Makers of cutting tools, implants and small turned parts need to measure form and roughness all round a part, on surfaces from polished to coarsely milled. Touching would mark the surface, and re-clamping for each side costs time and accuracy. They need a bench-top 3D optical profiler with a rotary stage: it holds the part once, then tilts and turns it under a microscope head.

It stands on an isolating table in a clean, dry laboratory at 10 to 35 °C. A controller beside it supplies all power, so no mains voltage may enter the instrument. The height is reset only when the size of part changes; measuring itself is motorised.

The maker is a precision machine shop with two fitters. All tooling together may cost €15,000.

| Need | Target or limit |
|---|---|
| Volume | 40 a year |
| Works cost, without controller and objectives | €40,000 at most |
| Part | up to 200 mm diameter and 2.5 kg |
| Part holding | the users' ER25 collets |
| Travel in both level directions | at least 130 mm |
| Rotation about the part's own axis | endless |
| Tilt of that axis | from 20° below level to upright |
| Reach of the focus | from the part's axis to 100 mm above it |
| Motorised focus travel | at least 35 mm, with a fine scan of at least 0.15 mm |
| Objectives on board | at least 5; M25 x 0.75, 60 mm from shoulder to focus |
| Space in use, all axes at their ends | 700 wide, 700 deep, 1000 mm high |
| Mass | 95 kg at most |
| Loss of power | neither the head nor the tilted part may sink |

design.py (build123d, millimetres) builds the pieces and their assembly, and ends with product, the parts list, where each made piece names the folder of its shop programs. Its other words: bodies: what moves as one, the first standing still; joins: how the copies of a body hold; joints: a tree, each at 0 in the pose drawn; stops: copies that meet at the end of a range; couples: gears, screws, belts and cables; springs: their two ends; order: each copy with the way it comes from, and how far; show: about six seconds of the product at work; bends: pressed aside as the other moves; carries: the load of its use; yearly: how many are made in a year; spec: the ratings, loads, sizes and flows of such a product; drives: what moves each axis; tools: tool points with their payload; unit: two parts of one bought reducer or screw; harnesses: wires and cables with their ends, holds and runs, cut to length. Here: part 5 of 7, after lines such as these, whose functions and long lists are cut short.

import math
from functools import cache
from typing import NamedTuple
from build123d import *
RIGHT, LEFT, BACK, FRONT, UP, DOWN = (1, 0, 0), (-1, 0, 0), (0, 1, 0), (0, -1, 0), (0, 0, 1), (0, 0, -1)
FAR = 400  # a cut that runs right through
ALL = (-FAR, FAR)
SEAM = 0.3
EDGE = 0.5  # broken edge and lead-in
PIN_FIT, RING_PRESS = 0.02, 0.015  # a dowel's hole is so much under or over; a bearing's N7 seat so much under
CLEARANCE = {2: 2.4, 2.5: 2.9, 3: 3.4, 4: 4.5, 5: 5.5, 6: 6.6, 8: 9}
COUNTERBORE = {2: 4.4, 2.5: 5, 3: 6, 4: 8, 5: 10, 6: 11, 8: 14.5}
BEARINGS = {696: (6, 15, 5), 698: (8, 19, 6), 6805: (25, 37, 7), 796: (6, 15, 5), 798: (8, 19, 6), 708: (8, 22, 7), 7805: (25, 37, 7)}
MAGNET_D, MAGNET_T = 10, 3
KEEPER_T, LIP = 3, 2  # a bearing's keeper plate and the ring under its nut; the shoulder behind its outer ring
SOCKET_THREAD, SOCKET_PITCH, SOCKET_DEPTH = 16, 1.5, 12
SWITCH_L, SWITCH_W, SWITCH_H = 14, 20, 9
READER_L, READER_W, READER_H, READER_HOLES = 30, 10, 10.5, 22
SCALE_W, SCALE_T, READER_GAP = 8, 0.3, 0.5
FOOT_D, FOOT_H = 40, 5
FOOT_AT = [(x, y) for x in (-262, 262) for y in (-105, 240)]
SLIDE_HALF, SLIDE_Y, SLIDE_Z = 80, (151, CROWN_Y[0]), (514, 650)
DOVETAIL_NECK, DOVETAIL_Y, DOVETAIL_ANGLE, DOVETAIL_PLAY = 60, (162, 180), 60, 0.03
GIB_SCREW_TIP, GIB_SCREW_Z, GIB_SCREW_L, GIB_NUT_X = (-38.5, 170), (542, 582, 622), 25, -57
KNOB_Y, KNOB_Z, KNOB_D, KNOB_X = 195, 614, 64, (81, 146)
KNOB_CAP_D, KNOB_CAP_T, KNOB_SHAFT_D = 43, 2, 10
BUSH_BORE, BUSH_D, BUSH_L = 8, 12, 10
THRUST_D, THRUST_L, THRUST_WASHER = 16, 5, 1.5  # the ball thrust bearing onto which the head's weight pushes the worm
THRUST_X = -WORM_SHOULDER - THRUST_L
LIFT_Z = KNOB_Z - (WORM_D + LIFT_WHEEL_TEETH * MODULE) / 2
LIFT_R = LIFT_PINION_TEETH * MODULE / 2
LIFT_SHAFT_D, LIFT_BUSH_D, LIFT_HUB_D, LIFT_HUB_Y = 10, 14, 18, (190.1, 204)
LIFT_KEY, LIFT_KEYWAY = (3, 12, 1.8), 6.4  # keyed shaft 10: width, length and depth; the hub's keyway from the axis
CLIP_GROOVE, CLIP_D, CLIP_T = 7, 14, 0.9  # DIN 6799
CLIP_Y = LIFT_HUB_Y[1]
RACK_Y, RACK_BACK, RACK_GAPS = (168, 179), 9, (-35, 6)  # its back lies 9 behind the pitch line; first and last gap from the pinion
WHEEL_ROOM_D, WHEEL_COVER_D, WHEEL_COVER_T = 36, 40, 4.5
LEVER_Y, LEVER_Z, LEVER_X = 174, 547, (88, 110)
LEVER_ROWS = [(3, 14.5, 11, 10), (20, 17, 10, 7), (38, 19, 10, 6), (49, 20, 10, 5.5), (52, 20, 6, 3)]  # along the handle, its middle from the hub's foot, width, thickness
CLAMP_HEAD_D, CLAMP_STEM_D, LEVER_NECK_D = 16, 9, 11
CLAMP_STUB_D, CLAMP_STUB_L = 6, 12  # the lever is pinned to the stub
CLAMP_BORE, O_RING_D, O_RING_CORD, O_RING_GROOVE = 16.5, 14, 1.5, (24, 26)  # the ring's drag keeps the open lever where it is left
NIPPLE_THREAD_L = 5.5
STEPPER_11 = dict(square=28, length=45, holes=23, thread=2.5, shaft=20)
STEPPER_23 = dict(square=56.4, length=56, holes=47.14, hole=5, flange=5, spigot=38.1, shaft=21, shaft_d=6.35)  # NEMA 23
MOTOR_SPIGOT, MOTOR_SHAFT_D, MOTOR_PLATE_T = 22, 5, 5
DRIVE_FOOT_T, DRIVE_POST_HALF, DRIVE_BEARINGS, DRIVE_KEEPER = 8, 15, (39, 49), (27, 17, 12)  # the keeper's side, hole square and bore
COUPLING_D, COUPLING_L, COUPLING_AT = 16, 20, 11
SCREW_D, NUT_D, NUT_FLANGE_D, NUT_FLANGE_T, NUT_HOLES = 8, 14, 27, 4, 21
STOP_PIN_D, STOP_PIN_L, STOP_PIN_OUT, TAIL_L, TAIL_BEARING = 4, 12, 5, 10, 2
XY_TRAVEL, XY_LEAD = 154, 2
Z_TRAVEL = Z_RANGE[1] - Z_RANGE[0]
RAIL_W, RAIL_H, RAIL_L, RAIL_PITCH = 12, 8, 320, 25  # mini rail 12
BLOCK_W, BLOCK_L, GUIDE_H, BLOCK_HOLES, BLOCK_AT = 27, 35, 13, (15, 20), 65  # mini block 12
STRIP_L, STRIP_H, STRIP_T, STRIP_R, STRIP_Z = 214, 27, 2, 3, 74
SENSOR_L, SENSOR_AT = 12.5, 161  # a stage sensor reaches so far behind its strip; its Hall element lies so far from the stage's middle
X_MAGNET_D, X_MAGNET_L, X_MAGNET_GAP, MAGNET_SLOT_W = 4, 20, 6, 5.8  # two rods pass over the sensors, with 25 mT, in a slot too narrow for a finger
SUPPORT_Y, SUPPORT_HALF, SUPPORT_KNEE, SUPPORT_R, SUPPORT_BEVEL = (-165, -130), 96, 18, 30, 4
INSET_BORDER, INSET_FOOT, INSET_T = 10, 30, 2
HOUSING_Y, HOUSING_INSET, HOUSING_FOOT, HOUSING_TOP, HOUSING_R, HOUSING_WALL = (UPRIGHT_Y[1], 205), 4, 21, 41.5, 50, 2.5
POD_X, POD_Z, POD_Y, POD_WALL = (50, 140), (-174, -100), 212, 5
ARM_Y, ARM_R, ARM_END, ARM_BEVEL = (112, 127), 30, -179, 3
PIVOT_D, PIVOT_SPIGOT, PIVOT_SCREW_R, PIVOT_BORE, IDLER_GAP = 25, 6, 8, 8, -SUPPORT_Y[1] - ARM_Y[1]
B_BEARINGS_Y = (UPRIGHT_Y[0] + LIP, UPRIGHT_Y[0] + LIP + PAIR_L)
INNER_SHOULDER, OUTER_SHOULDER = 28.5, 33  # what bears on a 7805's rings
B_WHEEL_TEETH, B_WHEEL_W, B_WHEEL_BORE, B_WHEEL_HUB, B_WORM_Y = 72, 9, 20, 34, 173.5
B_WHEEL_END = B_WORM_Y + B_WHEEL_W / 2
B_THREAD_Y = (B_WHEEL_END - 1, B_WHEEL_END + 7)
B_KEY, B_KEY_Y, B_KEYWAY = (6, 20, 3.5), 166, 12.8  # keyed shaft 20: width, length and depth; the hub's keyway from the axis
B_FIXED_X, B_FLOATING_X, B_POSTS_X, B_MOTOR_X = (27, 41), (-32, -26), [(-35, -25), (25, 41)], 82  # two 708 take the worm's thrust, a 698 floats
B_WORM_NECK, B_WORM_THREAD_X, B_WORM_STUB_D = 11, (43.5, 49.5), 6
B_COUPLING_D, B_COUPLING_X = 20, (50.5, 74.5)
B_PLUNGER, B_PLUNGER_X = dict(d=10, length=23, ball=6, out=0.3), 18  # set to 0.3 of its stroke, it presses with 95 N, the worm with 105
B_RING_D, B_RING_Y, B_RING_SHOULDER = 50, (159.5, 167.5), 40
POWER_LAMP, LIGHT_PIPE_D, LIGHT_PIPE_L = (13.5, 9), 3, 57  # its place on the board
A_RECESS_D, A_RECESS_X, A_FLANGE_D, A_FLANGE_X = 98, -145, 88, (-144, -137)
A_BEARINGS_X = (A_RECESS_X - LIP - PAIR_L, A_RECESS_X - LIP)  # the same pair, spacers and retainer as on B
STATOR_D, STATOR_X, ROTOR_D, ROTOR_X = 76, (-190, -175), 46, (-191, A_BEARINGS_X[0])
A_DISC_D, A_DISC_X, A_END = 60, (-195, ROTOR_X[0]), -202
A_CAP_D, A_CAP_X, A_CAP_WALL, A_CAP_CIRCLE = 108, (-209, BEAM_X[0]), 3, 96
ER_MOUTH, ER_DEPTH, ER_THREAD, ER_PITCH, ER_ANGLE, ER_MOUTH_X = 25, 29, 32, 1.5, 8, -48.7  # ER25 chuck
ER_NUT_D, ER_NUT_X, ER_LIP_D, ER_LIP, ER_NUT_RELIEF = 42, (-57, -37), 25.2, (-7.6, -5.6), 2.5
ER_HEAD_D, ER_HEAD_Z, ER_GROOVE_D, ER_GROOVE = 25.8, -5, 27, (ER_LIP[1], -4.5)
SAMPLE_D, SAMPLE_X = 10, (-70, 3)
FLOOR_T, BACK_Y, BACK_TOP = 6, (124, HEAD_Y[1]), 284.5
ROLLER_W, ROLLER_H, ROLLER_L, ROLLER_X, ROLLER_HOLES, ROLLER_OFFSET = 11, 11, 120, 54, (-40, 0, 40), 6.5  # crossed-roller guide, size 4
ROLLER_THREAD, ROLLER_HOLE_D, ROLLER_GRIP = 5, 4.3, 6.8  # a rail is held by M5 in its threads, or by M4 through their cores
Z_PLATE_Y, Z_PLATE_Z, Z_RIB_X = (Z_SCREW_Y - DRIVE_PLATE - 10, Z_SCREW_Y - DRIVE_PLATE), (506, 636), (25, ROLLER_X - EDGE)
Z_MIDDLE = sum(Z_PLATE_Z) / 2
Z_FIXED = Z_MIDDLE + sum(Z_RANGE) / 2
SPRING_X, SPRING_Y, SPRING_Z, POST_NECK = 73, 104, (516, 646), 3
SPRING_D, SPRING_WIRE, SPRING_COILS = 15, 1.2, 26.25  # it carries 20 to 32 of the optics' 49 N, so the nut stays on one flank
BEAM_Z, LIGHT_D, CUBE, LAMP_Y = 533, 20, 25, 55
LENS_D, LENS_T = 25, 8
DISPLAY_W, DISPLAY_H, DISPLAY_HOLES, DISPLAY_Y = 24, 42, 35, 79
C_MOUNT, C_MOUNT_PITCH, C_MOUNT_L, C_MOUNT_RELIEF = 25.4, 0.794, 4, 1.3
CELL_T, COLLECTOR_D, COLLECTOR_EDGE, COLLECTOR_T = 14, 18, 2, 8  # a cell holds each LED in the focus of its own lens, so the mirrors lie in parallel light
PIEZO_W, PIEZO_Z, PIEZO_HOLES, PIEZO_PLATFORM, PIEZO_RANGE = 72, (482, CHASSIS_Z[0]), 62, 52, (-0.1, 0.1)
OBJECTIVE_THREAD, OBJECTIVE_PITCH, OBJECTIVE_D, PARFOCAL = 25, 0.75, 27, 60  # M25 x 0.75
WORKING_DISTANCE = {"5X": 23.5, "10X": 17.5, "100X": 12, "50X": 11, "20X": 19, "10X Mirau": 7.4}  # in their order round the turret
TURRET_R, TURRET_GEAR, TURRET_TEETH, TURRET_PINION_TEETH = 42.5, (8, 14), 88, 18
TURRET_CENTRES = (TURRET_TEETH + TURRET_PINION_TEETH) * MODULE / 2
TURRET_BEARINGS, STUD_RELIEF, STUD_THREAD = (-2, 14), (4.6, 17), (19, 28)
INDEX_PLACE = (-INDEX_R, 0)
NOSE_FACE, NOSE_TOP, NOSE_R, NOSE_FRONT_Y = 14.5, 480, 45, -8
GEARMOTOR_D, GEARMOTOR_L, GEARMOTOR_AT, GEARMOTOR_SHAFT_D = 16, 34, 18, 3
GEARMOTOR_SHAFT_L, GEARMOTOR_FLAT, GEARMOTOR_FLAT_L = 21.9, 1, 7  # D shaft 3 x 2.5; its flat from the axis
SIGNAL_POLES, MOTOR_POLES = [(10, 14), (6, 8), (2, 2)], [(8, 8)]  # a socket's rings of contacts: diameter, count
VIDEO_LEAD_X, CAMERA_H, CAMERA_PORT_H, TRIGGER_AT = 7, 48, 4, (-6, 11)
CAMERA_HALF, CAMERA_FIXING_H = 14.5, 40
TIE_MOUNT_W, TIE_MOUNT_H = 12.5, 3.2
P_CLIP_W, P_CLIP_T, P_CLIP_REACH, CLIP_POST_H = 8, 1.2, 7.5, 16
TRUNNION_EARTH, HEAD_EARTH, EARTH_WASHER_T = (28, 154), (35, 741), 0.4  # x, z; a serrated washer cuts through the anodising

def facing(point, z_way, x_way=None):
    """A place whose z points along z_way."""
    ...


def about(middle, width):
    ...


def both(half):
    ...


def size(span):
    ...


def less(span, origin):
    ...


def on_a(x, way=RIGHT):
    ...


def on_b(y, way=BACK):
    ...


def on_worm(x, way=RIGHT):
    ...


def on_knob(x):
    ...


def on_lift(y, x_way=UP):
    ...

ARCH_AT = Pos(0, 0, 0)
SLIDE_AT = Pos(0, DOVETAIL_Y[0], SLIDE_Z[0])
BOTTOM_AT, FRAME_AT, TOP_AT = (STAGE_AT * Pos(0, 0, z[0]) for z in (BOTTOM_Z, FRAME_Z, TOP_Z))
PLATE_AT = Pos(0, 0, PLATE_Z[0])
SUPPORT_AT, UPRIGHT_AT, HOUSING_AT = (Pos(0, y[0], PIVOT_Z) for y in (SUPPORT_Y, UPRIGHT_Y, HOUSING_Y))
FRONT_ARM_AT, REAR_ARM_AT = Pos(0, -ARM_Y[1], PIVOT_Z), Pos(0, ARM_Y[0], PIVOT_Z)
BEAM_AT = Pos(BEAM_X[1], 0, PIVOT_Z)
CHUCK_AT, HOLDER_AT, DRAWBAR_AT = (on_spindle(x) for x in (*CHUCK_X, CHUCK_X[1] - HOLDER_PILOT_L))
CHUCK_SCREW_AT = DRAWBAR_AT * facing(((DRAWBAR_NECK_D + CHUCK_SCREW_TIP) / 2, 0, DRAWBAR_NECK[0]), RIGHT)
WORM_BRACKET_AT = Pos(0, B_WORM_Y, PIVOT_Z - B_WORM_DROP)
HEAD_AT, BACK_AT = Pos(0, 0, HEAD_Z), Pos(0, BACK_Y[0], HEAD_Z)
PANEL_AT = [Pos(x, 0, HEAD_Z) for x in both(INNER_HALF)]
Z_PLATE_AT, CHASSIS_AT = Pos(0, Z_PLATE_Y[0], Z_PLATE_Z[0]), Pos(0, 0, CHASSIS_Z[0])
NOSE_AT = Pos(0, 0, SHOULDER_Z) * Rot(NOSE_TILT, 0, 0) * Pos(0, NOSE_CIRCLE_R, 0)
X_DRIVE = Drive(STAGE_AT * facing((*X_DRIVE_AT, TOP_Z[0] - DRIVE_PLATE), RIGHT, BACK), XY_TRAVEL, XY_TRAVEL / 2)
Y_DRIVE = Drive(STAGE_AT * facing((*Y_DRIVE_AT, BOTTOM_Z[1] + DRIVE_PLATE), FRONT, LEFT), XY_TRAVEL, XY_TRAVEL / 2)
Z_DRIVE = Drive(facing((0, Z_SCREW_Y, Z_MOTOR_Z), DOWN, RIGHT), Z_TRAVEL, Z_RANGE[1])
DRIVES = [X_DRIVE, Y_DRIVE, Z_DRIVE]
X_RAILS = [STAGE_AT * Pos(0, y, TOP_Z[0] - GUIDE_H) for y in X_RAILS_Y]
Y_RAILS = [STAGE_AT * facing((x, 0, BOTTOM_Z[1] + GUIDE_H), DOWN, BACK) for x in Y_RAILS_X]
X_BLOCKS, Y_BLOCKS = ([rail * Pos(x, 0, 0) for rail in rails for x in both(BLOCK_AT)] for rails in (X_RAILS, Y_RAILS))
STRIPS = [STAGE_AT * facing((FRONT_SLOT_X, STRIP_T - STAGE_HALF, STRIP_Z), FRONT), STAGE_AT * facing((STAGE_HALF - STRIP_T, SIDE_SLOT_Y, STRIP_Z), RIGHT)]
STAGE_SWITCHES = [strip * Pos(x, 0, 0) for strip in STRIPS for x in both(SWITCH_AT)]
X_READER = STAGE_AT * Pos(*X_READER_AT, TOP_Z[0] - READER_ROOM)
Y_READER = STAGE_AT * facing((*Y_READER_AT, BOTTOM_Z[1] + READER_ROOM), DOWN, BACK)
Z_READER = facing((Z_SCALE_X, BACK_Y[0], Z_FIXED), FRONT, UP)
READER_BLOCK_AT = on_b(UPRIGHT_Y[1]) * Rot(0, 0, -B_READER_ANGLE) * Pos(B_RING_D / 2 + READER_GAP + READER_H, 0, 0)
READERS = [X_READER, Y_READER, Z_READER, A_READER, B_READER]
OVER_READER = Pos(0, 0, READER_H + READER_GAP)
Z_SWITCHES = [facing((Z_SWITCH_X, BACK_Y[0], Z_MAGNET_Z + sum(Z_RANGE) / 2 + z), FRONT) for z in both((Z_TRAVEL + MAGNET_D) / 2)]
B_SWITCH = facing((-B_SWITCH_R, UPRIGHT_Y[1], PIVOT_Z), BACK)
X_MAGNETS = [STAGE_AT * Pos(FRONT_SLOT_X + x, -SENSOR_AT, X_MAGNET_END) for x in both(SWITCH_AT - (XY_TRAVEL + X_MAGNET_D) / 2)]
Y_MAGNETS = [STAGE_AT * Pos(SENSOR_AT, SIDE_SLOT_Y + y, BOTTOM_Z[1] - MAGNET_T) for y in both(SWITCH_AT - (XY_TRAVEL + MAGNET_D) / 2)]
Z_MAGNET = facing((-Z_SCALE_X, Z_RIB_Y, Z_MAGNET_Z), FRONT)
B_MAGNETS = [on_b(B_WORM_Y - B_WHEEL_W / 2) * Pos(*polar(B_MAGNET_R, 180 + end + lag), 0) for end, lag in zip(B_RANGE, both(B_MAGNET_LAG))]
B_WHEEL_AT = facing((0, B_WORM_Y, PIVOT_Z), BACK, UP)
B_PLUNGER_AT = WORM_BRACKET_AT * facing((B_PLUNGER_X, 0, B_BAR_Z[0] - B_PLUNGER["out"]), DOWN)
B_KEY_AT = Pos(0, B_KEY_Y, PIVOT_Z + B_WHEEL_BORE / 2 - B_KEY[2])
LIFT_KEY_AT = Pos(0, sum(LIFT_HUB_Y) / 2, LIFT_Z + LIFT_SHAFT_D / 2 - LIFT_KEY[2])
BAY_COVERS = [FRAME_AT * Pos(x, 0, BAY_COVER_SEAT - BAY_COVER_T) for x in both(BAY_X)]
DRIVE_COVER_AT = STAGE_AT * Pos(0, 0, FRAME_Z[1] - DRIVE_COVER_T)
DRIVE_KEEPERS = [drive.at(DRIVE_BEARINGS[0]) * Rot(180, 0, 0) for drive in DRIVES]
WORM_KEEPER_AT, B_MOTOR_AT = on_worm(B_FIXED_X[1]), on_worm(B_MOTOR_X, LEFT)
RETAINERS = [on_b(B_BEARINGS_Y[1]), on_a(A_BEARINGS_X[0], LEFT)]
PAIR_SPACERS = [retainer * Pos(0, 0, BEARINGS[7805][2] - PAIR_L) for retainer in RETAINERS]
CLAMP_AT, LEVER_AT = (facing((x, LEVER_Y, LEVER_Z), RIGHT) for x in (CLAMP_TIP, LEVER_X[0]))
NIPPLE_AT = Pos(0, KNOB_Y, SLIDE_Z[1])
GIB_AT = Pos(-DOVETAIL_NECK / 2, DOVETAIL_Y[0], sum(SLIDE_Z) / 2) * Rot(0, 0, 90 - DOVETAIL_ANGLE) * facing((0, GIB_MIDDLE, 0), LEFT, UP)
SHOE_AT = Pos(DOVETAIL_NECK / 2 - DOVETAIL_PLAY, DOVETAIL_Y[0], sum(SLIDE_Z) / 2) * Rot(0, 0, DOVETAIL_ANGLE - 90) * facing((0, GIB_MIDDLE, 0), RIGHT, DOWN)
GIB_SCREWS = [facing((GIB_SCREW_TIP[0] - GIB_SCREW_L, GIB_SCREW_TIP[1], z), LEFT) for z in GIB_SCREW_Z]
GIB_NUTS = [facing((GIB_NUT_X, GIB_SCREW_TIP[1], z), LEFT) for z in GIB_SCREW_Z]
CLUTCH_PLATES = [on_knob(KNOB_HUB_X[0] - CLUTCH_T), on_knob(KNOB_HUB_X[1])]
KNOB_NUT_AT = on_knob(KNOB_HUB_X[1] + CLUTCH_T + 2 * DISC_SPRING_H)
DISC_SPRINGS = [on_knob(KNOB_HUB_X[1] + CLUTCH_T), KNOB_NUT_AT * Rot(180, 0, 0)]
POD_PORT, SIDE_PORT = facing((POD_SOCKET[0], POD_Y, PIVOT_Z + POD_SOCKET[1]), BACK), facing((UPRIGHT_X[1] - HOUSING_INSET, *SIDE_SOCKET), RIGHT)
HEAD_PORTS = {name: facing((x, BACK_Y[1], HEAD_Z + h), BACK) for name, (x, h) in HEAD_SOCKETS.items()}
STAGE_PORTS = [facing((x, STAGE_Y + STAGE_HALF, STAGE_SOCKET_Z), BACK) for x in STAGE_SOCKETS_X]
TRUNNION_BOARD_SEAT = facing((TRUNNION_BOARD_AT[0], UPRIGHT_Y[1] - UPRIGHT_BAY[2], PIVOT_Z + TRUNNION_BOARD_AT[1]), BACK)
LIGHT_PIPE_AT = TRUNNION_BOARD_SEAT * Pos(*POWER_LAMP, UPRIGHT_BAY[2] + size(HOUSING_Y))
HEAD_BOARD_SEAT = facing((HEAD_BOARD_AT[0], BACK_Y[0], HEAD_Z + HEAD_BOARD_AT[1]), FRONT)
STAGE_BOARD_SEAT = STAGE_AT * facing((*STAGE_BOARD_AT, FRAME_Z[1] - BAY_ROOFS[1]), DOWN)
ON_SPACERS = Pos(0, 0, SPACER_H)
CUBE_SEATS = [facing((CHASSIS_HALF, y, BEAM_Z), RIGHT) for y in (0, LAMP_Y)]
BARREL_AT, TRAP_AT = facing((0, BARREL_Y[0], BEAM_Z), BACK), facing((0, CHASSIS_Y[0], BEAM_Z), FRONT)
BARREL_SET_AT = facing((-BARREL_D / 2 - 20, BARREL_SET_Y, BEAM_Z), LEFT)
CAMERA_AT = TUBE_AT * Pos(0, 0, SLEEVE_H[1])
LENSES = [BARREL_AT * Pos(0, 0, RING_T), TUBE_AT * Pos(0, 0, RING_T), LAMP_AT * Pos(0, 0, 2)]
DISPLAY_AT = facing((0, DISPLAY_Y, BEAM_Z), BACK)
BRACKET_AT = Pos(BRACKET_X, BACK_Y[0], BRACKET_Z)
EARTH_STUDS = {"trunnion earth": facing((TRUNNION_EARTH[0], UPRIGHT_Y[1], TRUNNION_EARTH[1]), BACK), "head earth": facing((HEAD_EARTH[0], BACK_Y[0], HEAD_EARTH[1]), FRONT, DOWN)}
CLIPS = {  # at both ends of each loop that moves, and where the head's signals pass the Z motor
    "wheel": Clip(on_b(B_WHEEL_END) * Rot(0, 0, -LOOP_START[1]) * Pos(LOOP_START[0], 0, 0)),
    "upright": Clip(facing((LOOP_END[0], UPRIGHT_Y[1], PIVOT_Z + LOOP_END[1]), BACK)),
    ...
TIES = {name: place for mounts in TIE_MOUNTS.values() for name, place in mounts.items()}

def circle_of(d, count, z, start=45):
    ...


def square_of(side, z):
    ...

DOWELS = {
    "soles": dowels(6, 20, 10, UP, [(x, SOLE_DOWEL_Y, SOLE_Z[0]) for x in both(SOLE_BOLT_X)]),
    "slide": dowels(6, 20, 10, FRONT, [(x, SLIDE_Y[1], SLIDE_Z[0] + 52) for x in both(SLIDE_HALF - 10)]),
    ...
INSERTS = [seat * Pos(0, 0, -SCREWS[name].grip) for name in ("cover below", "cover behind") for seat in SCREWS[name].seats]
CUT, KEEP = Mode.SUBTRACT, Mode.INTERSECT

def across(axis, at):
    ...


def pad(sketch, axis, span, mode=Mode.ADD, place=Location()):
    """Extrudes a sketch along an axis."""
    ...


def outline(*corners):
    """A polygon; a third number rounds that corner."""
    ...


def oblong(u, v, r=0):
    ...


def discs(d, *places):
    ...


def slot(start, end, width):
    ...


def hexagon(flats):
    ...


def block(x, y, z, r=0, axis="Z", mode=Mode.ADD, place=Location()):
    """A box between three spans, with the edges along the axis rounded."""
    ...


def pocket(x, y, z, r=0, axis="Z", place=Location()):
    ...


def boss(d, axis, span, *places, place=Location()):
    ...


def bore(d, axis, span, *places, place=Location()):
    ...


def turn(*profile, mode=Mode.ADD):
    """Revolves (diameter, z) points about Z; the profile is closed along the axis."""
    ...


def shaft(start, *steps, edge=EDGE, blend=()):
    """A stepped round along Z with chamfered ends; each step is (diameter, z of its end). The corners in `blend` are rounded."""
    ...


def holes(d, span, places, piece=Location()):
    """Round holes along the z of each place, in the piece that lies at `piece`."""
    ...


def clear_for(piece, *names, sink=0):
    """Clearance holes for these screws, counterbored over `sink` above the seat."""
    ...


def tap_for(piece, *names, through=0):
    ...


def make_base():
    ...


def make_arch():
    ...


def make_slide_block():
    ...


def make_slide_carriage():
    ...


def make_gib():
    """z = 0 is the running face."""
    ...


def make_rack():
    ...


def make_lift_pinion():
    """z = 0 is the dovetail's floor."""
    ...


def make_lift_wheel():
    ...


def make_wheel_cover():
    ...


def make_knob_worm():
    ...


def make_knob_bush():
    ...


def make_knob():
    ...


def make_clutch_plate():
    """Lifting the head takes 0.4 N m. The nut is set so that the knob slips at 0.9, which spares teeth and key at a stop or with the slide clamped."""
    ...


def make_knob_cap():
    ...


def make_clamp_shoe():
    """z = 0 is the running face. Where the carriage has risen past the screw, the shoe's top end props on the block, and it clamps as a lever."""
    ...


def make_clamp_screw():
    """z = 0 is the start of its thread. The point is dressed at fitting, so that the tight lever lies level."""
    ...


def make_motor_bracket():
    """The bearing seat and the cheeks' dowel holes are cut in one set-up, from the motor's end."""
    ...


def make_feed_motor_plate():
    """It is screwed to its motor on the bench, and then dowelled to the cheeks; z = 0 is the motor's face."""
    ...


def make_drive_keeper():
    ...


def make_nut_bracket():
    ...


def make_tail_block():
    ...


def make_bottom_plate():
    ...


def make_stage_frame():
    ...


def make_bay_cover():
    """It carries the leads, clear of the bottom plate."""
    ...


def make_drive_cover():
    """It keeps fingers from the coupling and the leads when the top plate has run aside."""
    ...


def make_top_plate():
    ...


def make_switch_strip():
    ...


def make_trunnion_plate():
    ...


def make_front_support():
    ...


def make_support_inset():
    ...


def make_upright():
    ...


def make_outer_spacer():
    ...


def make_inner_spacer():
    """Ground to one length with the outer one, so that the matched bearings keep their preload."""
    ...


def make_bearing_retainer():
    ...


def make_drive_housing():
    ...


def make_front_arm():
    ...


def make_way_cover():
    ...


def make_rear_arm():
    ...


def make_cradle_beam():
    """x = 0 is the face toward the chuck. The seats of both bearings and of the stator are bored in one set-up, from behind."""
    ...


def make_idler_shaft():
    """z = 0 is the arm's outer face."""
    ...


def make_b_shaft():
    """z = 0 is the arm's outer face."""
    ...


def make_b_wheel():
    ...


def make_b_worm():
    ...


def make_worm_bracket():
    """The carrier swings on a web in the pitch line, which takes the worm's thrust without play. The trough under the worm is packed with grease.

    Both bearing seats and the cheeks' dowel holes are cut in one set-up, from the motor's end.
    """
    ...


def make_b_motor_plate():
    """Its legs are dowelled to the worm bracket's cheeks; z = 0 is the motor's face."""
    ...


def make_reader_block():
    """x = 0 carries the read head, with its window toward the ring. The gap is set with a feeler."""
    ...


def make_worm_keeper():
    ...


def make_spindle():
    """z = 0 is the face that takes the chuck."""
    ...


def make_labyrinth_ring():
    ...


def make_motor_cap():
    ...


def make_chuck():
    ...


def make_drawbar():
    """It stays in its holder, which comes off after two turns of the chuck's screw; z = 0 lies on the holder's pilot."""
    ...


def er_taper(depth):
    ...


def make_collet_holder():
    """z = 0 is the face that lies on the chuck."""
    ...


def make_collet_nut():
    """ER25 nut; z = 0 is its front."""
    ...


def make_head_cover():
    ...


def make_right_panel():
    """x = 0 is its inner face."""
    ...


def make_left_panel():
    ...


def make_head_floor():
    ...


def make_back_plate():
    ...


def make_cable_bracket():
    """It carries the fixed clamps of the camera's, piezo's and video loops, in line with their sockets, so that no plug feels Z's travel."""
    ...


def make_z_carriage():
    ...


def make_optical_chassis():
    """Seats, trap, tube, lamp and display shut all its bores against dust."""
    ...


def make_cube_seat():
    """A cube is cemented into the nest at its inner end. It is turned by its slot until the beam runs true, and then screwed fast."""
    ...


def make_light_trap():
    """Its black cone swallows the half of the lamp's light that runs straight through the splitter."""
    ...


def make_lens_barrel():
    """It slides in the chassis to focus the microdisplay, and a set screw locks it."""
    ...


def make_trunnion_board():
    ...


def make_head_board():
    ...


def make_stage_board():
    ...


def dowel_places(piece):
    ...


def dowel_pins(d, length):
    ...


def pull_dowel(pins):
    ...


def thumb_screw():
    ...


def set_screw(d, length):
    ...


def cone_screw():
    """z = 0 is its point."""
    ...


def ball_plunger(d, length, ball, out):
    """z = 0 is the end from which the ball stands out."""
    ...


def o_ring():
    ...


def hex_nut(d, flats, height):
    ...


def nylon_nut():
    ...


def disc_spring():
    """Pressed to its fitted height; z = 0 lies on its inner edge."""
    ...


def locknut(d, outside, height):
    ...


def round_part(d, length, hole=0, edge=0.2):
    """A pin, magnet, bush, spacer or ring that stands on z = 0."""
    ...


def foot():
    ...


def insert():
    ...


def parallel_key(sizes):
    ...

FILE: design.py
def e_clip():
    with BuildPart() as clip:
        pad(discs(CLIP_D) - discs(CLIP_GROOVE), "Z", (0, CLIP_T))
        pocket((0, FAR), both(0.44 * CLIP_GROOVE), ALL)
    return clip.part


def cable_bush():
    with BuildPart() as bush:
        shaft(-6, (PIVOT_BORE, 0), (PIVOT_BORE + 3, 1.5))
        bore(PIVOT_BORE - 1.5, "Z", ALL)
    return bush.part


def grease_nipple():
    with BuildPart() as nipple:
        turn((6, -NIPPLE_THREAD_L), (6, 3), (4.5, 5), (6.5, 7), (4.5, 10))
        pad(hexagon(7), "Z", (0, 3))
        bore(2, "Z", (-FAR, 8))
    return nipple.part


def stepper_case(square, length, holes, thread, shaft):
    with BuildPart() as case:
        block(both(square / 2), both(square / 2), (-length, 0))
        chamfer(case.edges().filter_by(Axis.Z), square / 14)
        boss(MOTOR_SPIGOT, "Z", (0, 2))
        bore(MOTOR_SHAFT_D + 0.1, "Z", (5 - length, 2))
        bore(thread, "Z", (-4.5, 0), *[at[:2] for at in square_of(holes, 0)])
    return case.part


def flanged_stepper_case(square, length, holes, hole, flange, spigot, shaft, shaft_d):
    corners = [at[:2] for at in square_of(holes, 0)]
    with BuildPart() as case:
        block(both(square / 2), both(square / 2), (-length, 0), 4)
        for x, y, _ in square_of(square, 0):
            pocket(about(x, 18), about(y, 18), (-length, -flange), 4)
        boss(spigot, "Z", (0, 1.6))
        bore(shaft_d + 0.1, "Z", (5 - length, 2))
        bore(hole, "Z", ALL, *corners)
    return case.part


def stepper_shaft(motor):
    with BuildPart() as rotor:
        shaft(5.1 - motor["length"], (motor.get("shaft_d", MOTOR_SHAFT_D), motor["shaft"]))
    return rotor.part


def coupling(d, length, first_bore, second_bore):
    with BuildPart() as bellows:
        shaft(0, (d, 7), (d - 3, length - 7), (d, length))
        bore(first_bore, "Z", ALL)
        bore(second_bore, "Z", (9, length))
    return bellows.part


def feed_screw(drive):
    journal = BEARINGS[696][0]
    with BuildPart() as screw:
        shaft(COUPLING_AT + 11, (MOTOR_SHAFT_D, COUPLING_AT + COUPLING_L + 1), (journal, DRIVE_BEARINGS[1]), (SCREW_D, drive.tail + TAIL_BEARING), (journal, drive.tail + 8))
    return screw.part


def feed_nut():
    with BuildPart() as nut:
        boss(NUT_FLANGE_D, "Z", (-NUT_FLANGE_T, 0))
        block(ALL, both(9), ALL, mode=KEEP)
        boss(NUT_D, "Z", (0, 12))
        bore(SCREW_D + 0.1, "Z", ALL)
        bore(CLEARANCE[3], "Z", ALL, *[(x, 0) for x in both(NUT_HOLES / 2)])
    return nut.part


def guide_rail():
    places = [(k * RAIL_PITCH, 0) for k in range(-6, 7)]
    with BuildPart() as rail:
        block(both(RAIL_L / 2), both(RAIL_W / 2), (0, RAIL_H))
        for side in (-1, 1):
            pocket(ALL, (side * (RAIL_W / 2 - 1), side * RAIL_W), (4.5, 6.5))
        bore(3.5, "Z", ALL, *places)
        bore(6, "Z", (3.5, RAIL_H), *places)
    return rail.part


def guide_block():
    with BuildPart() as runner:
        block(both(BLOCK_L / 2), both(BLOCK_W / 2), (3, GUIDE_H))
        pocket(ALL, both(RAIL_W / 2 + 0.03), (0, RAIL_H + 0.03))
        for side in (-1, 1):
            block(both(BLOCK_L / 2), (side * (RAIL_W / 2 - 0.97), side * RAIL_W), (4.53, 6.47))
        bore(3, "Z", (GUIDE_H - 4, GUIDE_H), *[(x, y) for x in both(BLOCK_HOLES[0] / 2) for y in both(BLOCK_HOLES[1] / 2)])
    return runner.part


def fixed_roller_rail():
    """x = 0 is the line of the rollers, which are drawn as a ridge."""
    with BuildPart() as rail:
        pad(outline((0.3, -ROLLER_H / 2), (ROLLER_W, -ROLLER_H / 2), (ROLLER_W, ROLLER_H / 2), (0.3, ROLLER_H / 2), (0.3, 2.8), (-2.5, 0), (0.3, -2.8)), "Z", both(ROLLER_L / 2))
        places = [(ROLLER_OFFSET, z) for z in ROLLER_HOLES]
        bore(ROLLER_HOLE_D, "Y", ALL, *places)
        bore(COUNTERBORE[4], "Y", (-FAR, ROLLER_H / 2 - ROLLER_GRIP), *places)
    return rail.part


def moving_roller_rail():
    low, high = -ROLLER_H / 2 - SEAM, ROLLER_H / 2 - SEAM
    with BuildPart() as rail:
        pad(outline((-0.3, low), (-ROLLER_W, low), (-ROLLER_W, high), (-0.3, high), (-0.3, 2.24), (-2.54, 0), (-0.3, -2.24)), "Z", both(ROLLER_L / 2))
        bore(ROLLER_THREAD, "Y", ALL, *[(-ROLLER_OFFSET, z) for z in ROLLER_HOLES])
    return rail.part


def slab(length, width, thickness):
    """A scale tape, mirror or cube that lies on z = 0."""
    with BuildPart() as part:
        block(both(length / 2), both(width / 2), (0, thickness))
    return part.part


def read_head():
    with BuildPart() as head:
        block(both(READER_L / 2), both(READER_W / 2), (0, READER_H), 1)
        clear_for(X_READER, "x reader", sink=READER_H)
    return head.part


def slot_switch():
    with BuildPart() as switch:
        block(both(SWITCH_L / 2), both(SWITCH_W / 2), (-SENSOR_L, 0), 1)
        bore(3, "Z", (-SWITCH_H, 0))
    return switch.part


def limit_switch():
    with BuildPart() as switch:
        block(both(SWITCH_L / 2), both(SWITCH_W / 2), (0, SWITCH_H), 1)
        clear_for(B_SWITCH, "b switch", sink=SWITCH_H)
    return switch.part


def socket(contacts):
    with BuildPart() as shell:
        shaft(-SOCKET_DEPTH, (SOCKET_THREAD, 0), (18, 11))
        pad(hexagon(20), "Z", (0, 3))
        bore(14, "Z", (4, FAR))
        block(both(1), (6, 8), (4, 10))  # the plug's key
        pad(contacts, "Z", (-2, 4), CUT)
    return shell.part


def feed_through(contacts):
    """A panel coupler, which takes the same plug inside as outside."""
    with BuildPart() as coupler:
        add(socket(contacts))
        pad(contacts, "Z", (-SOCKET_DEPTH, -5), CUT)
    return coupler.part


def poles(rings, z=0):
    return [at for ring in rings for at in circle_of(*ring, z)]


def light_pipe():
    with BuildPart() as pipe:
        shaft(-LIGHT_PIPE_L, (LIGHT_PIPE_D, 0), (LIGHT_PIPE_D + 1.5, 1), edge=0.3)
    return pipe.part


def clamp_lever():
    """z = 0 is the hub's foot; the handle points along +x."""
    length, pin = size(LEVER_X), DOWELS["lever"]
    with BuildPart() as lever:
        shaft(0, (LEVER_NECK_D, 8), (15, length), edge=1)
        loft([across("X", x) * oblong(both(width / 2), about(z, thickness), 0.45 * thickness) for x, z, width, thickness in LEVER_ROWS])
        pad(hexagon(4), "Z", (length - 3, FAR), CUT)
        bore(CLAMP_STUB_D, "Z", (0, CLAMP_STUB_L + 1))
        holes(pin.d - PIN_FIT, ALL, pin.seats, LEVER_AT)
    return lever.part


def torque_rotor():
    start, end = less(STATOR_X, ROTOR_X[0])
    with BuildPart() as rotor:
        shaft(0, (INNER_SHOULDER, start), (ROTOR_D, end), (INNER_SHOULDER, size(ROTOR_X)), edge=0.2)
        bore(BEARINGS[7805][0] + 0.04, "Z", ALL)
    return rotor.part


def encoder_disc():
    with BuildPart() as disc:
        shaft(0, (A_DISC_D, 1.5), (34, size(A_DISC_X)), edge=0.2)
        bore(BEARINGS[7805][0] + 0.04, "Z", ALL)
    return disc.part


def collet():
    """ER25, slit from both ends; z = 0 is its front."""
    mouth = ER_MOUTH_X - ER_NUT_X[1]
    with BuildPart() as spring:
        turn((er_taper(34 + mouth), -34), (er_taper(8.1 + mouth), -8.1), (22, -8.1), (22, ER_HEAD_Z), (ER_HEAD_D, ER_HEAD_Z), (20, 0))
        bore(SAMPLE_D - 0.04, "Z", ALL)  # closed on the work by the nut
        for k in range(6):
            pocket(ALL, both(0.25), (-29, 0) if k % 2 else (-34, -4), place=Rot(0, 0, 30 * k))
    return spring.part


def sample():
    length = size(SAMPLE_X)
    with BuildPart() as pin:
        turn((SAMPLE_D, 0), (SAMPLE_D, length - 22), (SAMPLE_D - 2, length - 20), (SAMPLE_D + 1, length - 14), (SAMPLE_D + 1, length, 4))
    return pin.part


def spring_post():
    with BuildPart() as post:
        shaft(-8, (4, 0), (6, 17.5), (POST_NECK, 22), (6, 24), edge=0.3)
    return post.part


def balance_spring():
    """Stretched between its posts, with the hooks crossed; z = 0 is where the lower hook bears."""
    r, length = (SPRING_D - SPRING_WIRE) / 2, size(SPRING_ENDS)
    eye, lead_in = r - SPRING_WIRE / 2, 45
    start, turns = eye + r, SPRING_COILS - 2 * lead_in / 360
    with BuildPart() as spring:
        with BuildLine(Plane.XY.rotated((0, 0, 90 + lead_in))) as winding:
            Helix((length - 2 * start) / turns, length - 2 * start, r, (0, 0, start))
        coil = winding.line.edge()
        with BuildLine() as wire:
            lower = ThreePointArc((0, -r, eye), (0, 0, eye - r), (0, r, eye))
            upper = ThreePointArc((-r, 0, length - eye), (0, 0, length - eye + r), (r, 0, length - eye))
            add(coil)
            for before, after in ((lower, coil), (coil, upper)):
                Spline(before @ 1, after @ 0, tangents=(before % 1, after % 0))
        with BuildSketch(Plane(lower @ 0, z_dir=lower % 0)):
            Circle(SPRING_WIRE / 2)
        sweep(path=wire.wire(), is_frenet=True)
    return spring.part


def tie_mount():
    """The lead lies along x, and the tie runs under the bridge."""
    with BuildPart() as mount:
        block(both(TIE_MOUNT_W / 2), both(TIE_MOUNT_W / 2), (0, 1), 1)
        block(both(3.5), both(2.5), (1, TIE_MOUNT_H))
        pocket(both(1.5), ALL, (1, TIE_MOUNT_H - 1))
    return mount.part


def p_clip(d):
    """Its screw stands on the origin, and its eye runs along x."""
    eye = (P_CLIP_REACH, d / 2 + P_CLIP_T)
    with BuildPart() as clip:
        block(both(P_CLIP_W / 2), (-P_CLIP_W / 2, P_CLIP_REACH), (0, 2 * P_CLIP_T))
        boss(2 * eye[1], "X", both(P_CLIP_W / 2), eye)
        bore(d, "X", ALL, eye)
        bore(CLEARANCE[3], "Z", ALL)
    return clip.part


def p_clips(d):
    return copies(p_clip(d), [clip.level(clip.posts) for clip in CLIPS.values() if clip.d == d])


def collector_lens():
    with BuildPart() as glass:
        boss(COLLECTOR_D, "Z", (0, COLLECTOR_EDGE))
        with BuildSketch(Plane.XZ):
            with BuildLine():
                crown = TangentArc((0, COLLECTOR_EDGE - COLLECTOR_T), (COLLECTOR_D / 2, 0), tangent=(1, 0))
                Polyline(crown @ 1, (0, 0), crown @ 0)
            make_face()
        revolve(axis=Axis.Z)
    return glass.part


def lens():
    with BuildPart() as glass:
        boss(LENS_D, "Z", (0, LENS_T))
        with BuildSketch(Plane.XZ):
            with BuildLine():
                crown = TangentArc((0, LENS_T + 1.2), (LIGHT_D / 2 - EDGE, LENS_T), tangent=(1, 0))
                Polyline(crown @ 1, (0, LENS_T), crown @ 0)
            make_face()
        revolve(axis=Axis.Z)
    return glass.part


def microdisplay():
    with BuildPart() as display:
        block(both(DISPLAY_W / 2), both(DISPLAY_H / 2), (0, 2), 2)
        block(both(9), both(7), (-4, 0))
        for x in both(VIDEO_LEAD_X):  # the potted ends of its two leads
            block(about(x, 7), (-DISPLAY_H / 2, 8 - DISPLAY_H / 2), (2, 4.5))
        clear_for(DISPLAY_AT, "display")
    return display.part


def camera():
    with BuildPart() as case:
        boss(28, "Z", (0, 12))
        block(both(CAMERA_HALF), both(CAMERA_HALF), (12, CAMERA_H), 2)
        block(both(3), both(6), (0, CAMERA_PORT_H), 1, place=Pos(0, 0, CAMERA_H))  # USB-C
        block(both(4), both(2.2), (0, CAMERA_PORT_H), place=Pos(*TRIGGER_AT, CAMERA_H))  # JST GH 4
        tap_for(CAMERA_AT, "camera clip")
        bore(C_MOUNT, "Z", (0, 6))
        bore(LIGHT_D, "Z", (0, 17.5))
    return case.part


def led():
    with BuildPart() as star:
        turn((8, -7, 2), (14, -1.6), (18, -1.6), (18, 0))
    return star.part


def piezo_case():
    with BuildPart() as case:
        block(both(PIEZO_W / 2), both(PIEZO_W / 2), (-size(PIEZO_Z), 0), 3)
        pocket(both(PIEZO_PLATFORM / 2 + 0.05), both(PIEZO_PLATFORM / 2 + 0.05), (-FAR, -4), 6)
        pocket(both(PIEZO_PLATFORM / 2 + 3), both(10), (-12 + PIEZO_RANGE[0], -8 + PIEZO_RANGE[1]))
        bore(LIGHT_D + 2, "Z", ALL)
        clear_for(CHASSIS_AT, "piezo", sink=10)
    return case.part


def piezo_platform():
    with BuildPart() as platform:
        block(both(PIEZO_PLATFORM / 2), both(PIEZO_PLATFORM / 2), (NOSE_TOP - PIEZO_Z[1], -5), 6)
        block(both(PIEZO_PLATFORM / 2 + 2.5), both(9), (-12, -8))
        bore(LIGHT_D + 2, "Z", ALL)
        tap_for(CHASSIS_AT, "nosepiece")
    return platform.part


def gearmotor_case():
    with BuildPart() as case:
        shaft(-1.5, (6, 0), (GEARMOTOR_D, GEARMOTOR_L), edge=0.3)
        bore(GEARMOTOR_SHAFT_D + 0.1, "Z", (-FAR, 12))
    return case.part


def gearmotor_shaft():
    with BuildPart() as spindle:
        add(round_part(GEARMOTOR_SHAFT_D, GEARMOTOR_SHAFT_L))
        pocket(ALL, (GEARMOTOR_FLAT, FAR), (0, GEARMOTOR_FLAT_L))
    return spindle.part


def objective(name):
    """z = 0 is the shoulder."""
    tip = WORKING_DISTANCE[name] - PARFOCAL
    nose = min(-tip - 33, 11)
    with BuildPart() as barrel:
        turn((OBJECTIVE_D - 1.1 * nose, tip), (OBJECTIVE_D - 2, tip + 0.55 * nose), (OBJECTIVE_D - 2, tip + nose), (OBJECTIVE_D, tip + nose), (OBJECTIVE_D, -10), (OBJECTIVE_D - 1, -10),
             (OBJECTIVE_D - 1, -8), (OBJECTIVE_D, -8), (OBJECTIVE_D, 0), (OBJECTIVE_THREAD, 0), (OBJECTIVE_THREAD, 4.5))
        bore(9, "Z", (tip, tip + 1))
        bore(16, "Z", (0, FAR))
    return barrel.part


def copies(piece, places):
    return [place * piece for place in places]


BEARING_SEATS = {
    796: [drive.at(z) for drive in DRIVES for z in (DRIVE_BEARINGS[0], sum(DRIVE_BEARINGS) / 2)],
    696: [drive.at(drive.tail + TAIL_BEARING) for drive in DRIVES],
    798: [NOSE_AT * Pos(0, 0, z) for z in (TURRET_BEARINGS[0], TURRET_BEARINGS[1] - BEARINGS[798][2])],
    708: [on_worm(B_FIXED_X[0]), on_worm(sum(B_FIXED_X) / 2)],
    698: [on_worm(B_FLOATING_X[0])],
    7805: [on_a(A_BEARINGS_X[1], LEFT), on_a(A_BEARINGS_X[0]), on_b(B_BEARINGS_Y[0]), on_b(B_BEARINGS_Y[1], FRONT)],
    6805: [on_b(SUPPORT_Y[1], FRONT)],
}
FIXED_ROLLERS, MOVING_ROLLERS = ([Pos(x, BACK_Y[0] - ROLLER_H / 2, z) * Rot(0, 180 * (x < 0), 0) for x in both(ROLLER_X)] for z in (Z_FIXED, Z_MIDDLE))
SPRING_POSTS = [facing((Z_RIB_X[1], SPRING_Y, SPRING_Z[0]), RIGHT), facing((SPRING_X, BACK_Y[0], SPRING_Z[1]), FRONT)]
SPRING_ENDS = (SPRING_Z[0] - POST_NECK / 2, SPRING_Z[1] + POST_NECK / 2)
GEARMOTOR = NOSE_AT * Pos(0, -TURRET_CENTRES, GEARMOTOR_AT)
INDEX_AT = NOSE_AT * Pos(*INDEX_PLACE, TURRET_GEAR[1])

if __name__ == "__main__":
    assembly = Compound(children=[
        Location() * make_base(),  # Base-1
        *copies(foot(), [Pos(*at, FOOT_H) for at in FOOT_AT]),  # Foot
        ARCH_AT * make_arch(),  # Arch-1
        *dowel_pins(6, 20),  # Dowel 6x20
        *dowel_pins(6, 16),  # Dowel 6x16
        *dowel_pins(6, 12),  # Dowel 6x12
        *dowel_pins(4, 12),  # Dowel 4x12
        *copies(pull_dowel(DOWELS["height stop"]), dowel_places("Pull dowel 6x20")),  # Pull dowel 6x20
        *dowel_pins(3, 10),  # Dowel 3x10

        SLIDE_AT * make_slide_block(),  # Slide block-1
        SLIDE_AT * make_slide_carriage(),  # Slide carriage-1
        GIB_AT * make_gib(),  # Gib-1
        *copies(set_screw(5, GIB_SCREW_L), GIB_SCREWS),  # Gib screw
        *copies(hex_nut(5, 8, 4.7), GIB_NUTS),  # Gib nut
        NIPPLE_AT * grease_nipple(),  # Grease nipple-1
        Pos(-LIFT_R, RACK_Y[0], LIFT_Z) * make_rack(),  # Rack-1
        on_lift(DOVETAIL_Y[1]) * make_lift_pinion(),  # Lift pinion-1
        on_lift(KNOB_Y) * make_lift_wheel(),  # Lift wheel-1
        LIFT_KEY_AT * parallel_key(LIFT_KEY),  # Lift key-1
        on_lift(CLIP_Y) * e_clip(),  # Lift clip-1
        on_lift(SLIDE_Y[1] - WHEEL_COVER_T) * make_wheel_cover(),  # Wheel cover-1
        on_lift(DOVETAIL_Y[1]) * round_part(LIFT_BUSH_D, BUSH_L, LIFT_SHAFT_D),  # Lift bush-1
        on_knob(THRUST_X - BUSH_L) * round_part(BUSH_D, BUSH_L, BUSH_BORE),  # Bush-1
        on_knob(THRUST_X) * round_part(THRUST_D, THRUST_WASHER, BUSH_BORE + 0.2),  # Thrust bearing seat-1
        on_knob(THRUST_X + THRUST_WASHER) * round_part(THRUST_D - 0.2, THRUST_L - THRUST_WASHER, BUSH_BORE),  # Thrust bearing runner-1
        on_knob(0) * make_knob_worm(),  # Knob worm-1
        on_knob(SLIDE_HALF) * make_knob_bush(),  # Knob bush-1
        on_knob(KNOB_X[0]) * make_knob(),  # Knob-1
        *copies(make_clutch_plate(), CLUTCH_PLATES),  # Clutch plate
        *copies(disc_spring(), DISC_SPRINGS),  # Disc spring
        KNOB_NUT_AT * nylon_nut(),  # Knob nut-1
        on_knob(KNOB_X[1] - KNOB_CAP_T) * make_knob_cap(),  # Knob cap-1
        SHOE_AT * make_clamp_shoe(),  # Clamp shoe-1
        CLAMP_AT * make_clamp_screw(),  # Clamp screw-1
        CLAMP_AT * Pos(0, 0, sum(O_RING_GROOVE) / 2) * o_ring(),  # Clamp O-ring-1
        LEVER_AT * clamp_lever(),  # Clamp lever-1

        BOTTOM_AT * make_bottom_plate(),  # Bottom plate-1
        FRAME_AT * make_stage_frame(),  # Stage frame-1
        TOP_AT * make_top_plate(),  # Top plate-1
        *copies(guide_rail(), X_RAILS + Y_RAILS),  # Guide rail
        *copies(guide_block(), X_BLOCKS + Y_BLOCKS),  # Guide block
        *copies(make_switch_strip(), STRIPS),  # Switch strip
        *copies(make_bay_cover(), BAY_COVERS),  # Bay cover
        DRIVE_COVER_AT * make_drive_cover(),  # Drive cover-1
        *copies(slot_switch(), STAGE_SWITCHES),  # Stage switch
        *copies(thumb_screw(), [switch * Pos(0, 0, STRIP_T) for switch in STAGE_SWITCHES]),  # Switch screw
        *copies(slab(XY_TRAVEL + 12, SCALE_W, SCALE_T), [X_READER * OVER_READER, Y_READER * OVER_READER]),  # Stage scale
        *copies(read_head(), READERS),  # Read head
        *copies(round_part(X_MAGNET_D, X_MAGNET_L), X_MAGNETS),  # X magnet
        *copies(round_part(MAGNET_D, MAGNET_T), [*Y_MAGNETS, *B_MAGNETS, Z_MAGNET]),  # Limit magnet
        *copies(limit_switch(), [*Z_SWITCHES, B_SWITCH]),  # Limit switch
        *copies(socket(discs(0.8, *poles(SIGNAL_POLES))), [STAGE_PORTS[0], POD_PORT, HEAD_PORTS["signals"]]),  # Socket
        *copies(socket(discs(1.5, *poles(MOTOR_POLES))), [SIDE_PORT, HEAD_PORTS["motor"], STAGE_PORTS[1]]),  # Motor socket
        HEAD_PORTS["camera"] * feed_through(slot((-3, 0), (3, 0), 2.6)),  # Camera socket-1
        HEAD_PORTS["piezo"] * feed_through(discs(2, *poles([(6, 3)]))),  # Sensor socket-1
        HEAD_PORTS["video"] * feed_through(slot((-4, 0), (4, 0), 2.6)),  # Video socket-1
        STAGE_BOARD_SEAT * ON_SPACERS * make_stage_board(),  # Stage board-1

        *copies(make_motor_bracket(), [drive.place for drive in DRIVES]),  # Motor bracket
        *copies(make_feed_motor_plate(), [drive.place for drive in DRIVES]),  # Feed motor plate
        *copies(make_drive_keeper(), DRIVE_KEEPERS),  # Drive keeper
        *copies(make_nut_bracket(), [drive.at(drive.nut) for drive in DRIVES]),  # Nut bracket
        *copies(make_tail_block(), [drive.at(drive.tail) for drive in DRIVES]),  # Tail block
        *copies(stepper_case(**STEPPER_11), [drive.place for drive in DRIVES]),  # Feed motor case
        *copies(stepper_shaft(STEPPER_11), [drive.place for drive in DRIVES]),  # Feed motor shaft
        *copies(coupling(COUPLING_D, COUPLING_L, MOTOR_SHAFT_D, MOTOR_SHAFT_D), [drive.at(COUPLING_AT) for drive in DRIVES]),  # Coupling
        *copies(round_part(8.5, KEEPER_T, 6.1), DRIVE_KEEPERS),  # Preload ring 6
        *copies(hex_nut(6, 10, 3), [place * Pos(0, 0, KEEPER_T) for place in DRIVE_KEEPERS]),  # Nut M6
        *copies(feed_screw(X_DRIVE), [X_DRIVE.place, Y_DRIVE.place]),  # Ball screw
        *copies(feed_nut(), [X_DRIVE.at(X_DRIVE.nut), Y_DRIVE.at(Y_DRIVE.nut)]),  # Ball nut
        Z_DRIVE.place * feed_screw(Z_DRIVE),  # Z screw-1
        Z_DRIVE.at(Z_DRIVE.nut) * feed_nut(),  # Z nut-1

        PLATE_AT * make_trunnion_plate(),  # Trunnion plate-1
        SUPPORT_AT * make_front_support(),  # Front support-1
        on_b(SUPPORT_Y[0] + INSET_T, FRONT) * make_support_inset(),  # Support inset-1
        UPRIGHT_AT * make_upright(),  # Upright-1
        *copies(make_outer_spacer(), PAIR_SPACERS),  # Outer spacer

        *copies(make_inner_spacer(), PAIR_SPACERS),  # Inner spacer
        *copies(make_bearing_retainer(), RETAINERS),  # Bearing retainer
        HOUSING_AT * make_drive_housing(),  # Drive housing-1
        LIGHT_PIPE_AT * light_pipe(),  # Light pipe-1
        *copies(hex_nut(SOCKET_THREAD, 19, 3), [POD_PORT * facing((0, 0, -POD_WALL), DOWN), SIDE_PORT * facing((0, 0, -HOUSING_WALL), DOWN)]),  # Socket nut
        FRONT_ARM_AT * make_front_arm(),  # Front arm-1
        REAR_ARM_AT * make_rear_arm(),  # Rear arm-1
        on_b(ARM_Y[1], FRONT) * make_way_cover(),  # Way cover-1
        BEAM_AT * make_cradle_beam(),  # Cradle beam-1
        on_b(-ARM_Y[1], FRONT) * make_idler_shaft(),  # Idler shaft-1
        on_b(ARM_Y[1]) * make_b_shaft(),  # B shaft-1
        on_b(B_THREAD_Y[1]) * cable_bush(),  # Cable bush-1
        B_KEY_AT * parallel_key(B_KEY),  # Key-1
        B_WHEEL_AT * make_b_wheel(),  # B wheel-1
        on_b(B_RING_Y[0]) * round_part(B_RING_D, size(B_RING_Y), B_WHEEL_HUB + 0.05),  # B encoder ring-1
        on_b(B_WHEEL_END) * locknut(B_WHEEL_BORE, 32, 6),  # B locknut-1
        READER_BLOCK_AT * make_reader_block(),  # Reader block-1
        *copies(round_part(6, CLIP_POST_H, 3.2), [clip.level(k) for clip in CLIPS.values() for k in range(clip.posts)]),  # Clip post
        *p_clips(4),  # P-clip
        *p_clips(3),  # P-clip 3
        *p_clips(5),  # P-clip 5
        *copies(round_part(6, EARTH_WASHER_T, 3.2, 0.1), EARTH_STUDS.values()),  # Earth washer
        WORM_BRACKET_AT * make_worm_bracket(),  # Worm bracket-1
        B_PLUNGER_AT * ball_plunger(**B_PLUNGER),  # Worm plunger-1
        on_worm(B_COUPLING_X[0]) * coupling(B_COUPLING_D, size(B_COUPLING_X), B_WORM_STUB_D, STEPPER_23["shaft_d"]),  # B coupling-1
        on_worm(0) * make_b_worm(),  # B worm-1
        WORM_KEEPER_AT * make_worm_keeper(),  # Worm keeper-1
        WORM_KEEPER_AT * Pos(0, 0, KEEPER_T) * hex_nut(8, 13, 4),  # Nut M8-1
        WORM_KEEPER_AT * round_part(12, KEEPER_T, 8.1),  # Preload ring 8-1
        B_MOTOR_AT * make_b_motor_plate(),  # B motor plate-1
        B_MOTOR_AT * flanged_stepper_case(**STEPPER_23),  # B motor case-1
        B_MOTOR_AT * stepper_shaft(STEPPER_23),  # B motor shaft-1
        TRUNNION_BOARD_SEAT * ON_SPACERS * make_trunnion_board(),  # Trunnion board-1

        CHUCK_AT * make_spindle(),  # Spindle-1
        on_a(A_RECESS_X) * make_labyrinth_ring(),  # Labyrinth ring-1
        on_a(STATOR_X[0]) * round_part(STATOR_D, size(STATOR_X), ROTOR_D + 0.8),  # A stator-1
        on_a(ROTOR_X[0]) * torque_rotor(),  # A rotor-1
        on_a(A_DISC_X[0]) * encoder_disc(),  # A encoder disc-1
        on_a(A_DISC_X[0], LEFT) * locknut(BEARINGS[7805][0], 38, 7),  # A locknut-1
        on_a(A_CAP_X[1]) * make_motor_cap(),  # Motor cap-1
        CHUCK_AT * make_chuck(),  # Chuck-1
        CHUCK_SCREW_AT * cone_screw(),  # Chuck screw-1
        DRAWBAR_AT * make_drawbar(),  # Drawbar-1
        HOLDER_AT * make_collet_holder(),  # Collet holder-1
        on_a(ER_NUT_X[1]) * collet(),  # Collet-1
        on_a(ER_NUT_X[1]) * make_collet_nut(),  # Collet nut-1
        on_a(SAMPLE_X[0]) * sample(),  # Sample-1

        HEAD_AT * make_head_cover(),  # Head cover-1
        *copies(insert(), INSERTS),  # Insert
        PANEL_AT[0] * make_left_panel(),  # Left panel-1
        PANEL_AT[1] * make_right_panel(),  # Right panel-1
        HEAD_AT * make_head_floor(),  # Head floor-1
        BACK_AT * make_back_plate(),  # Back plate-1
        HEAD_BOARD_SEAT * ON_SPACERS * make_head_board(),  # Head board-1
        *copies(fixed_roller_rail(), FIXED_ROLLERS),  # Fixed roller rail
        *copies(moving_roller_rail(), MOVING_ROLLERS),  # Moving roller rail
        Z_PLATE_AT * make_z_carriage(),  # Z carriage-1
        Pos(0, 0, Z_MIDDLE - Z_FIXED) * Z_READER * OVER_READER * slab(Z_TRAVEL + 30, SCALE_W, SCALE_T),  # Z scale-1
        *copies(spring_post(), SPRING_POSTS),  # Spring post
        Pos(SPRING_X, SPRING_Y, SPRING_ENDS[0]) * balance_spring(),  # Balance spring-1
        BRACKET_AT * make_cable_bracket(),  # Cable bracket-1
        *copies(tie_mount(), TIES.values()),  # Tie mount
        CHASSIS_AT * make_optical_chassis(),  # Optical chassis-1
        Pos(0, 0, BEAM_Z - CUBE / 2) * slab(CUBE, CUBE, CUBE),  # Splitter cube-1
        Pos(0, LAMP_Y, BEAM_Z - CUBE / 2) * slab(CUBE, CUBE, CUBE),  # Polarising cube-1
        *copies(make_cube_seat(), CUBE_SEATS),  # Cube seat
        TRAP_AT * make_light_trap(),  # Light trap-1
        BARREL_AT * make_lens_barrel(),  # Lens barrel-1
        BARREL_SET_AT * set_screw(5, 20),  # Set screw M5x20-1
        LENSES[0] * lens(),  # Projection lens-1
        LENSES[1] * lens(),  # Tube lens-1
        LENSES[2] * lens(),  # Collimator-1
        DISPLAY_AT * microdisplay(),  # Microdisplay-1
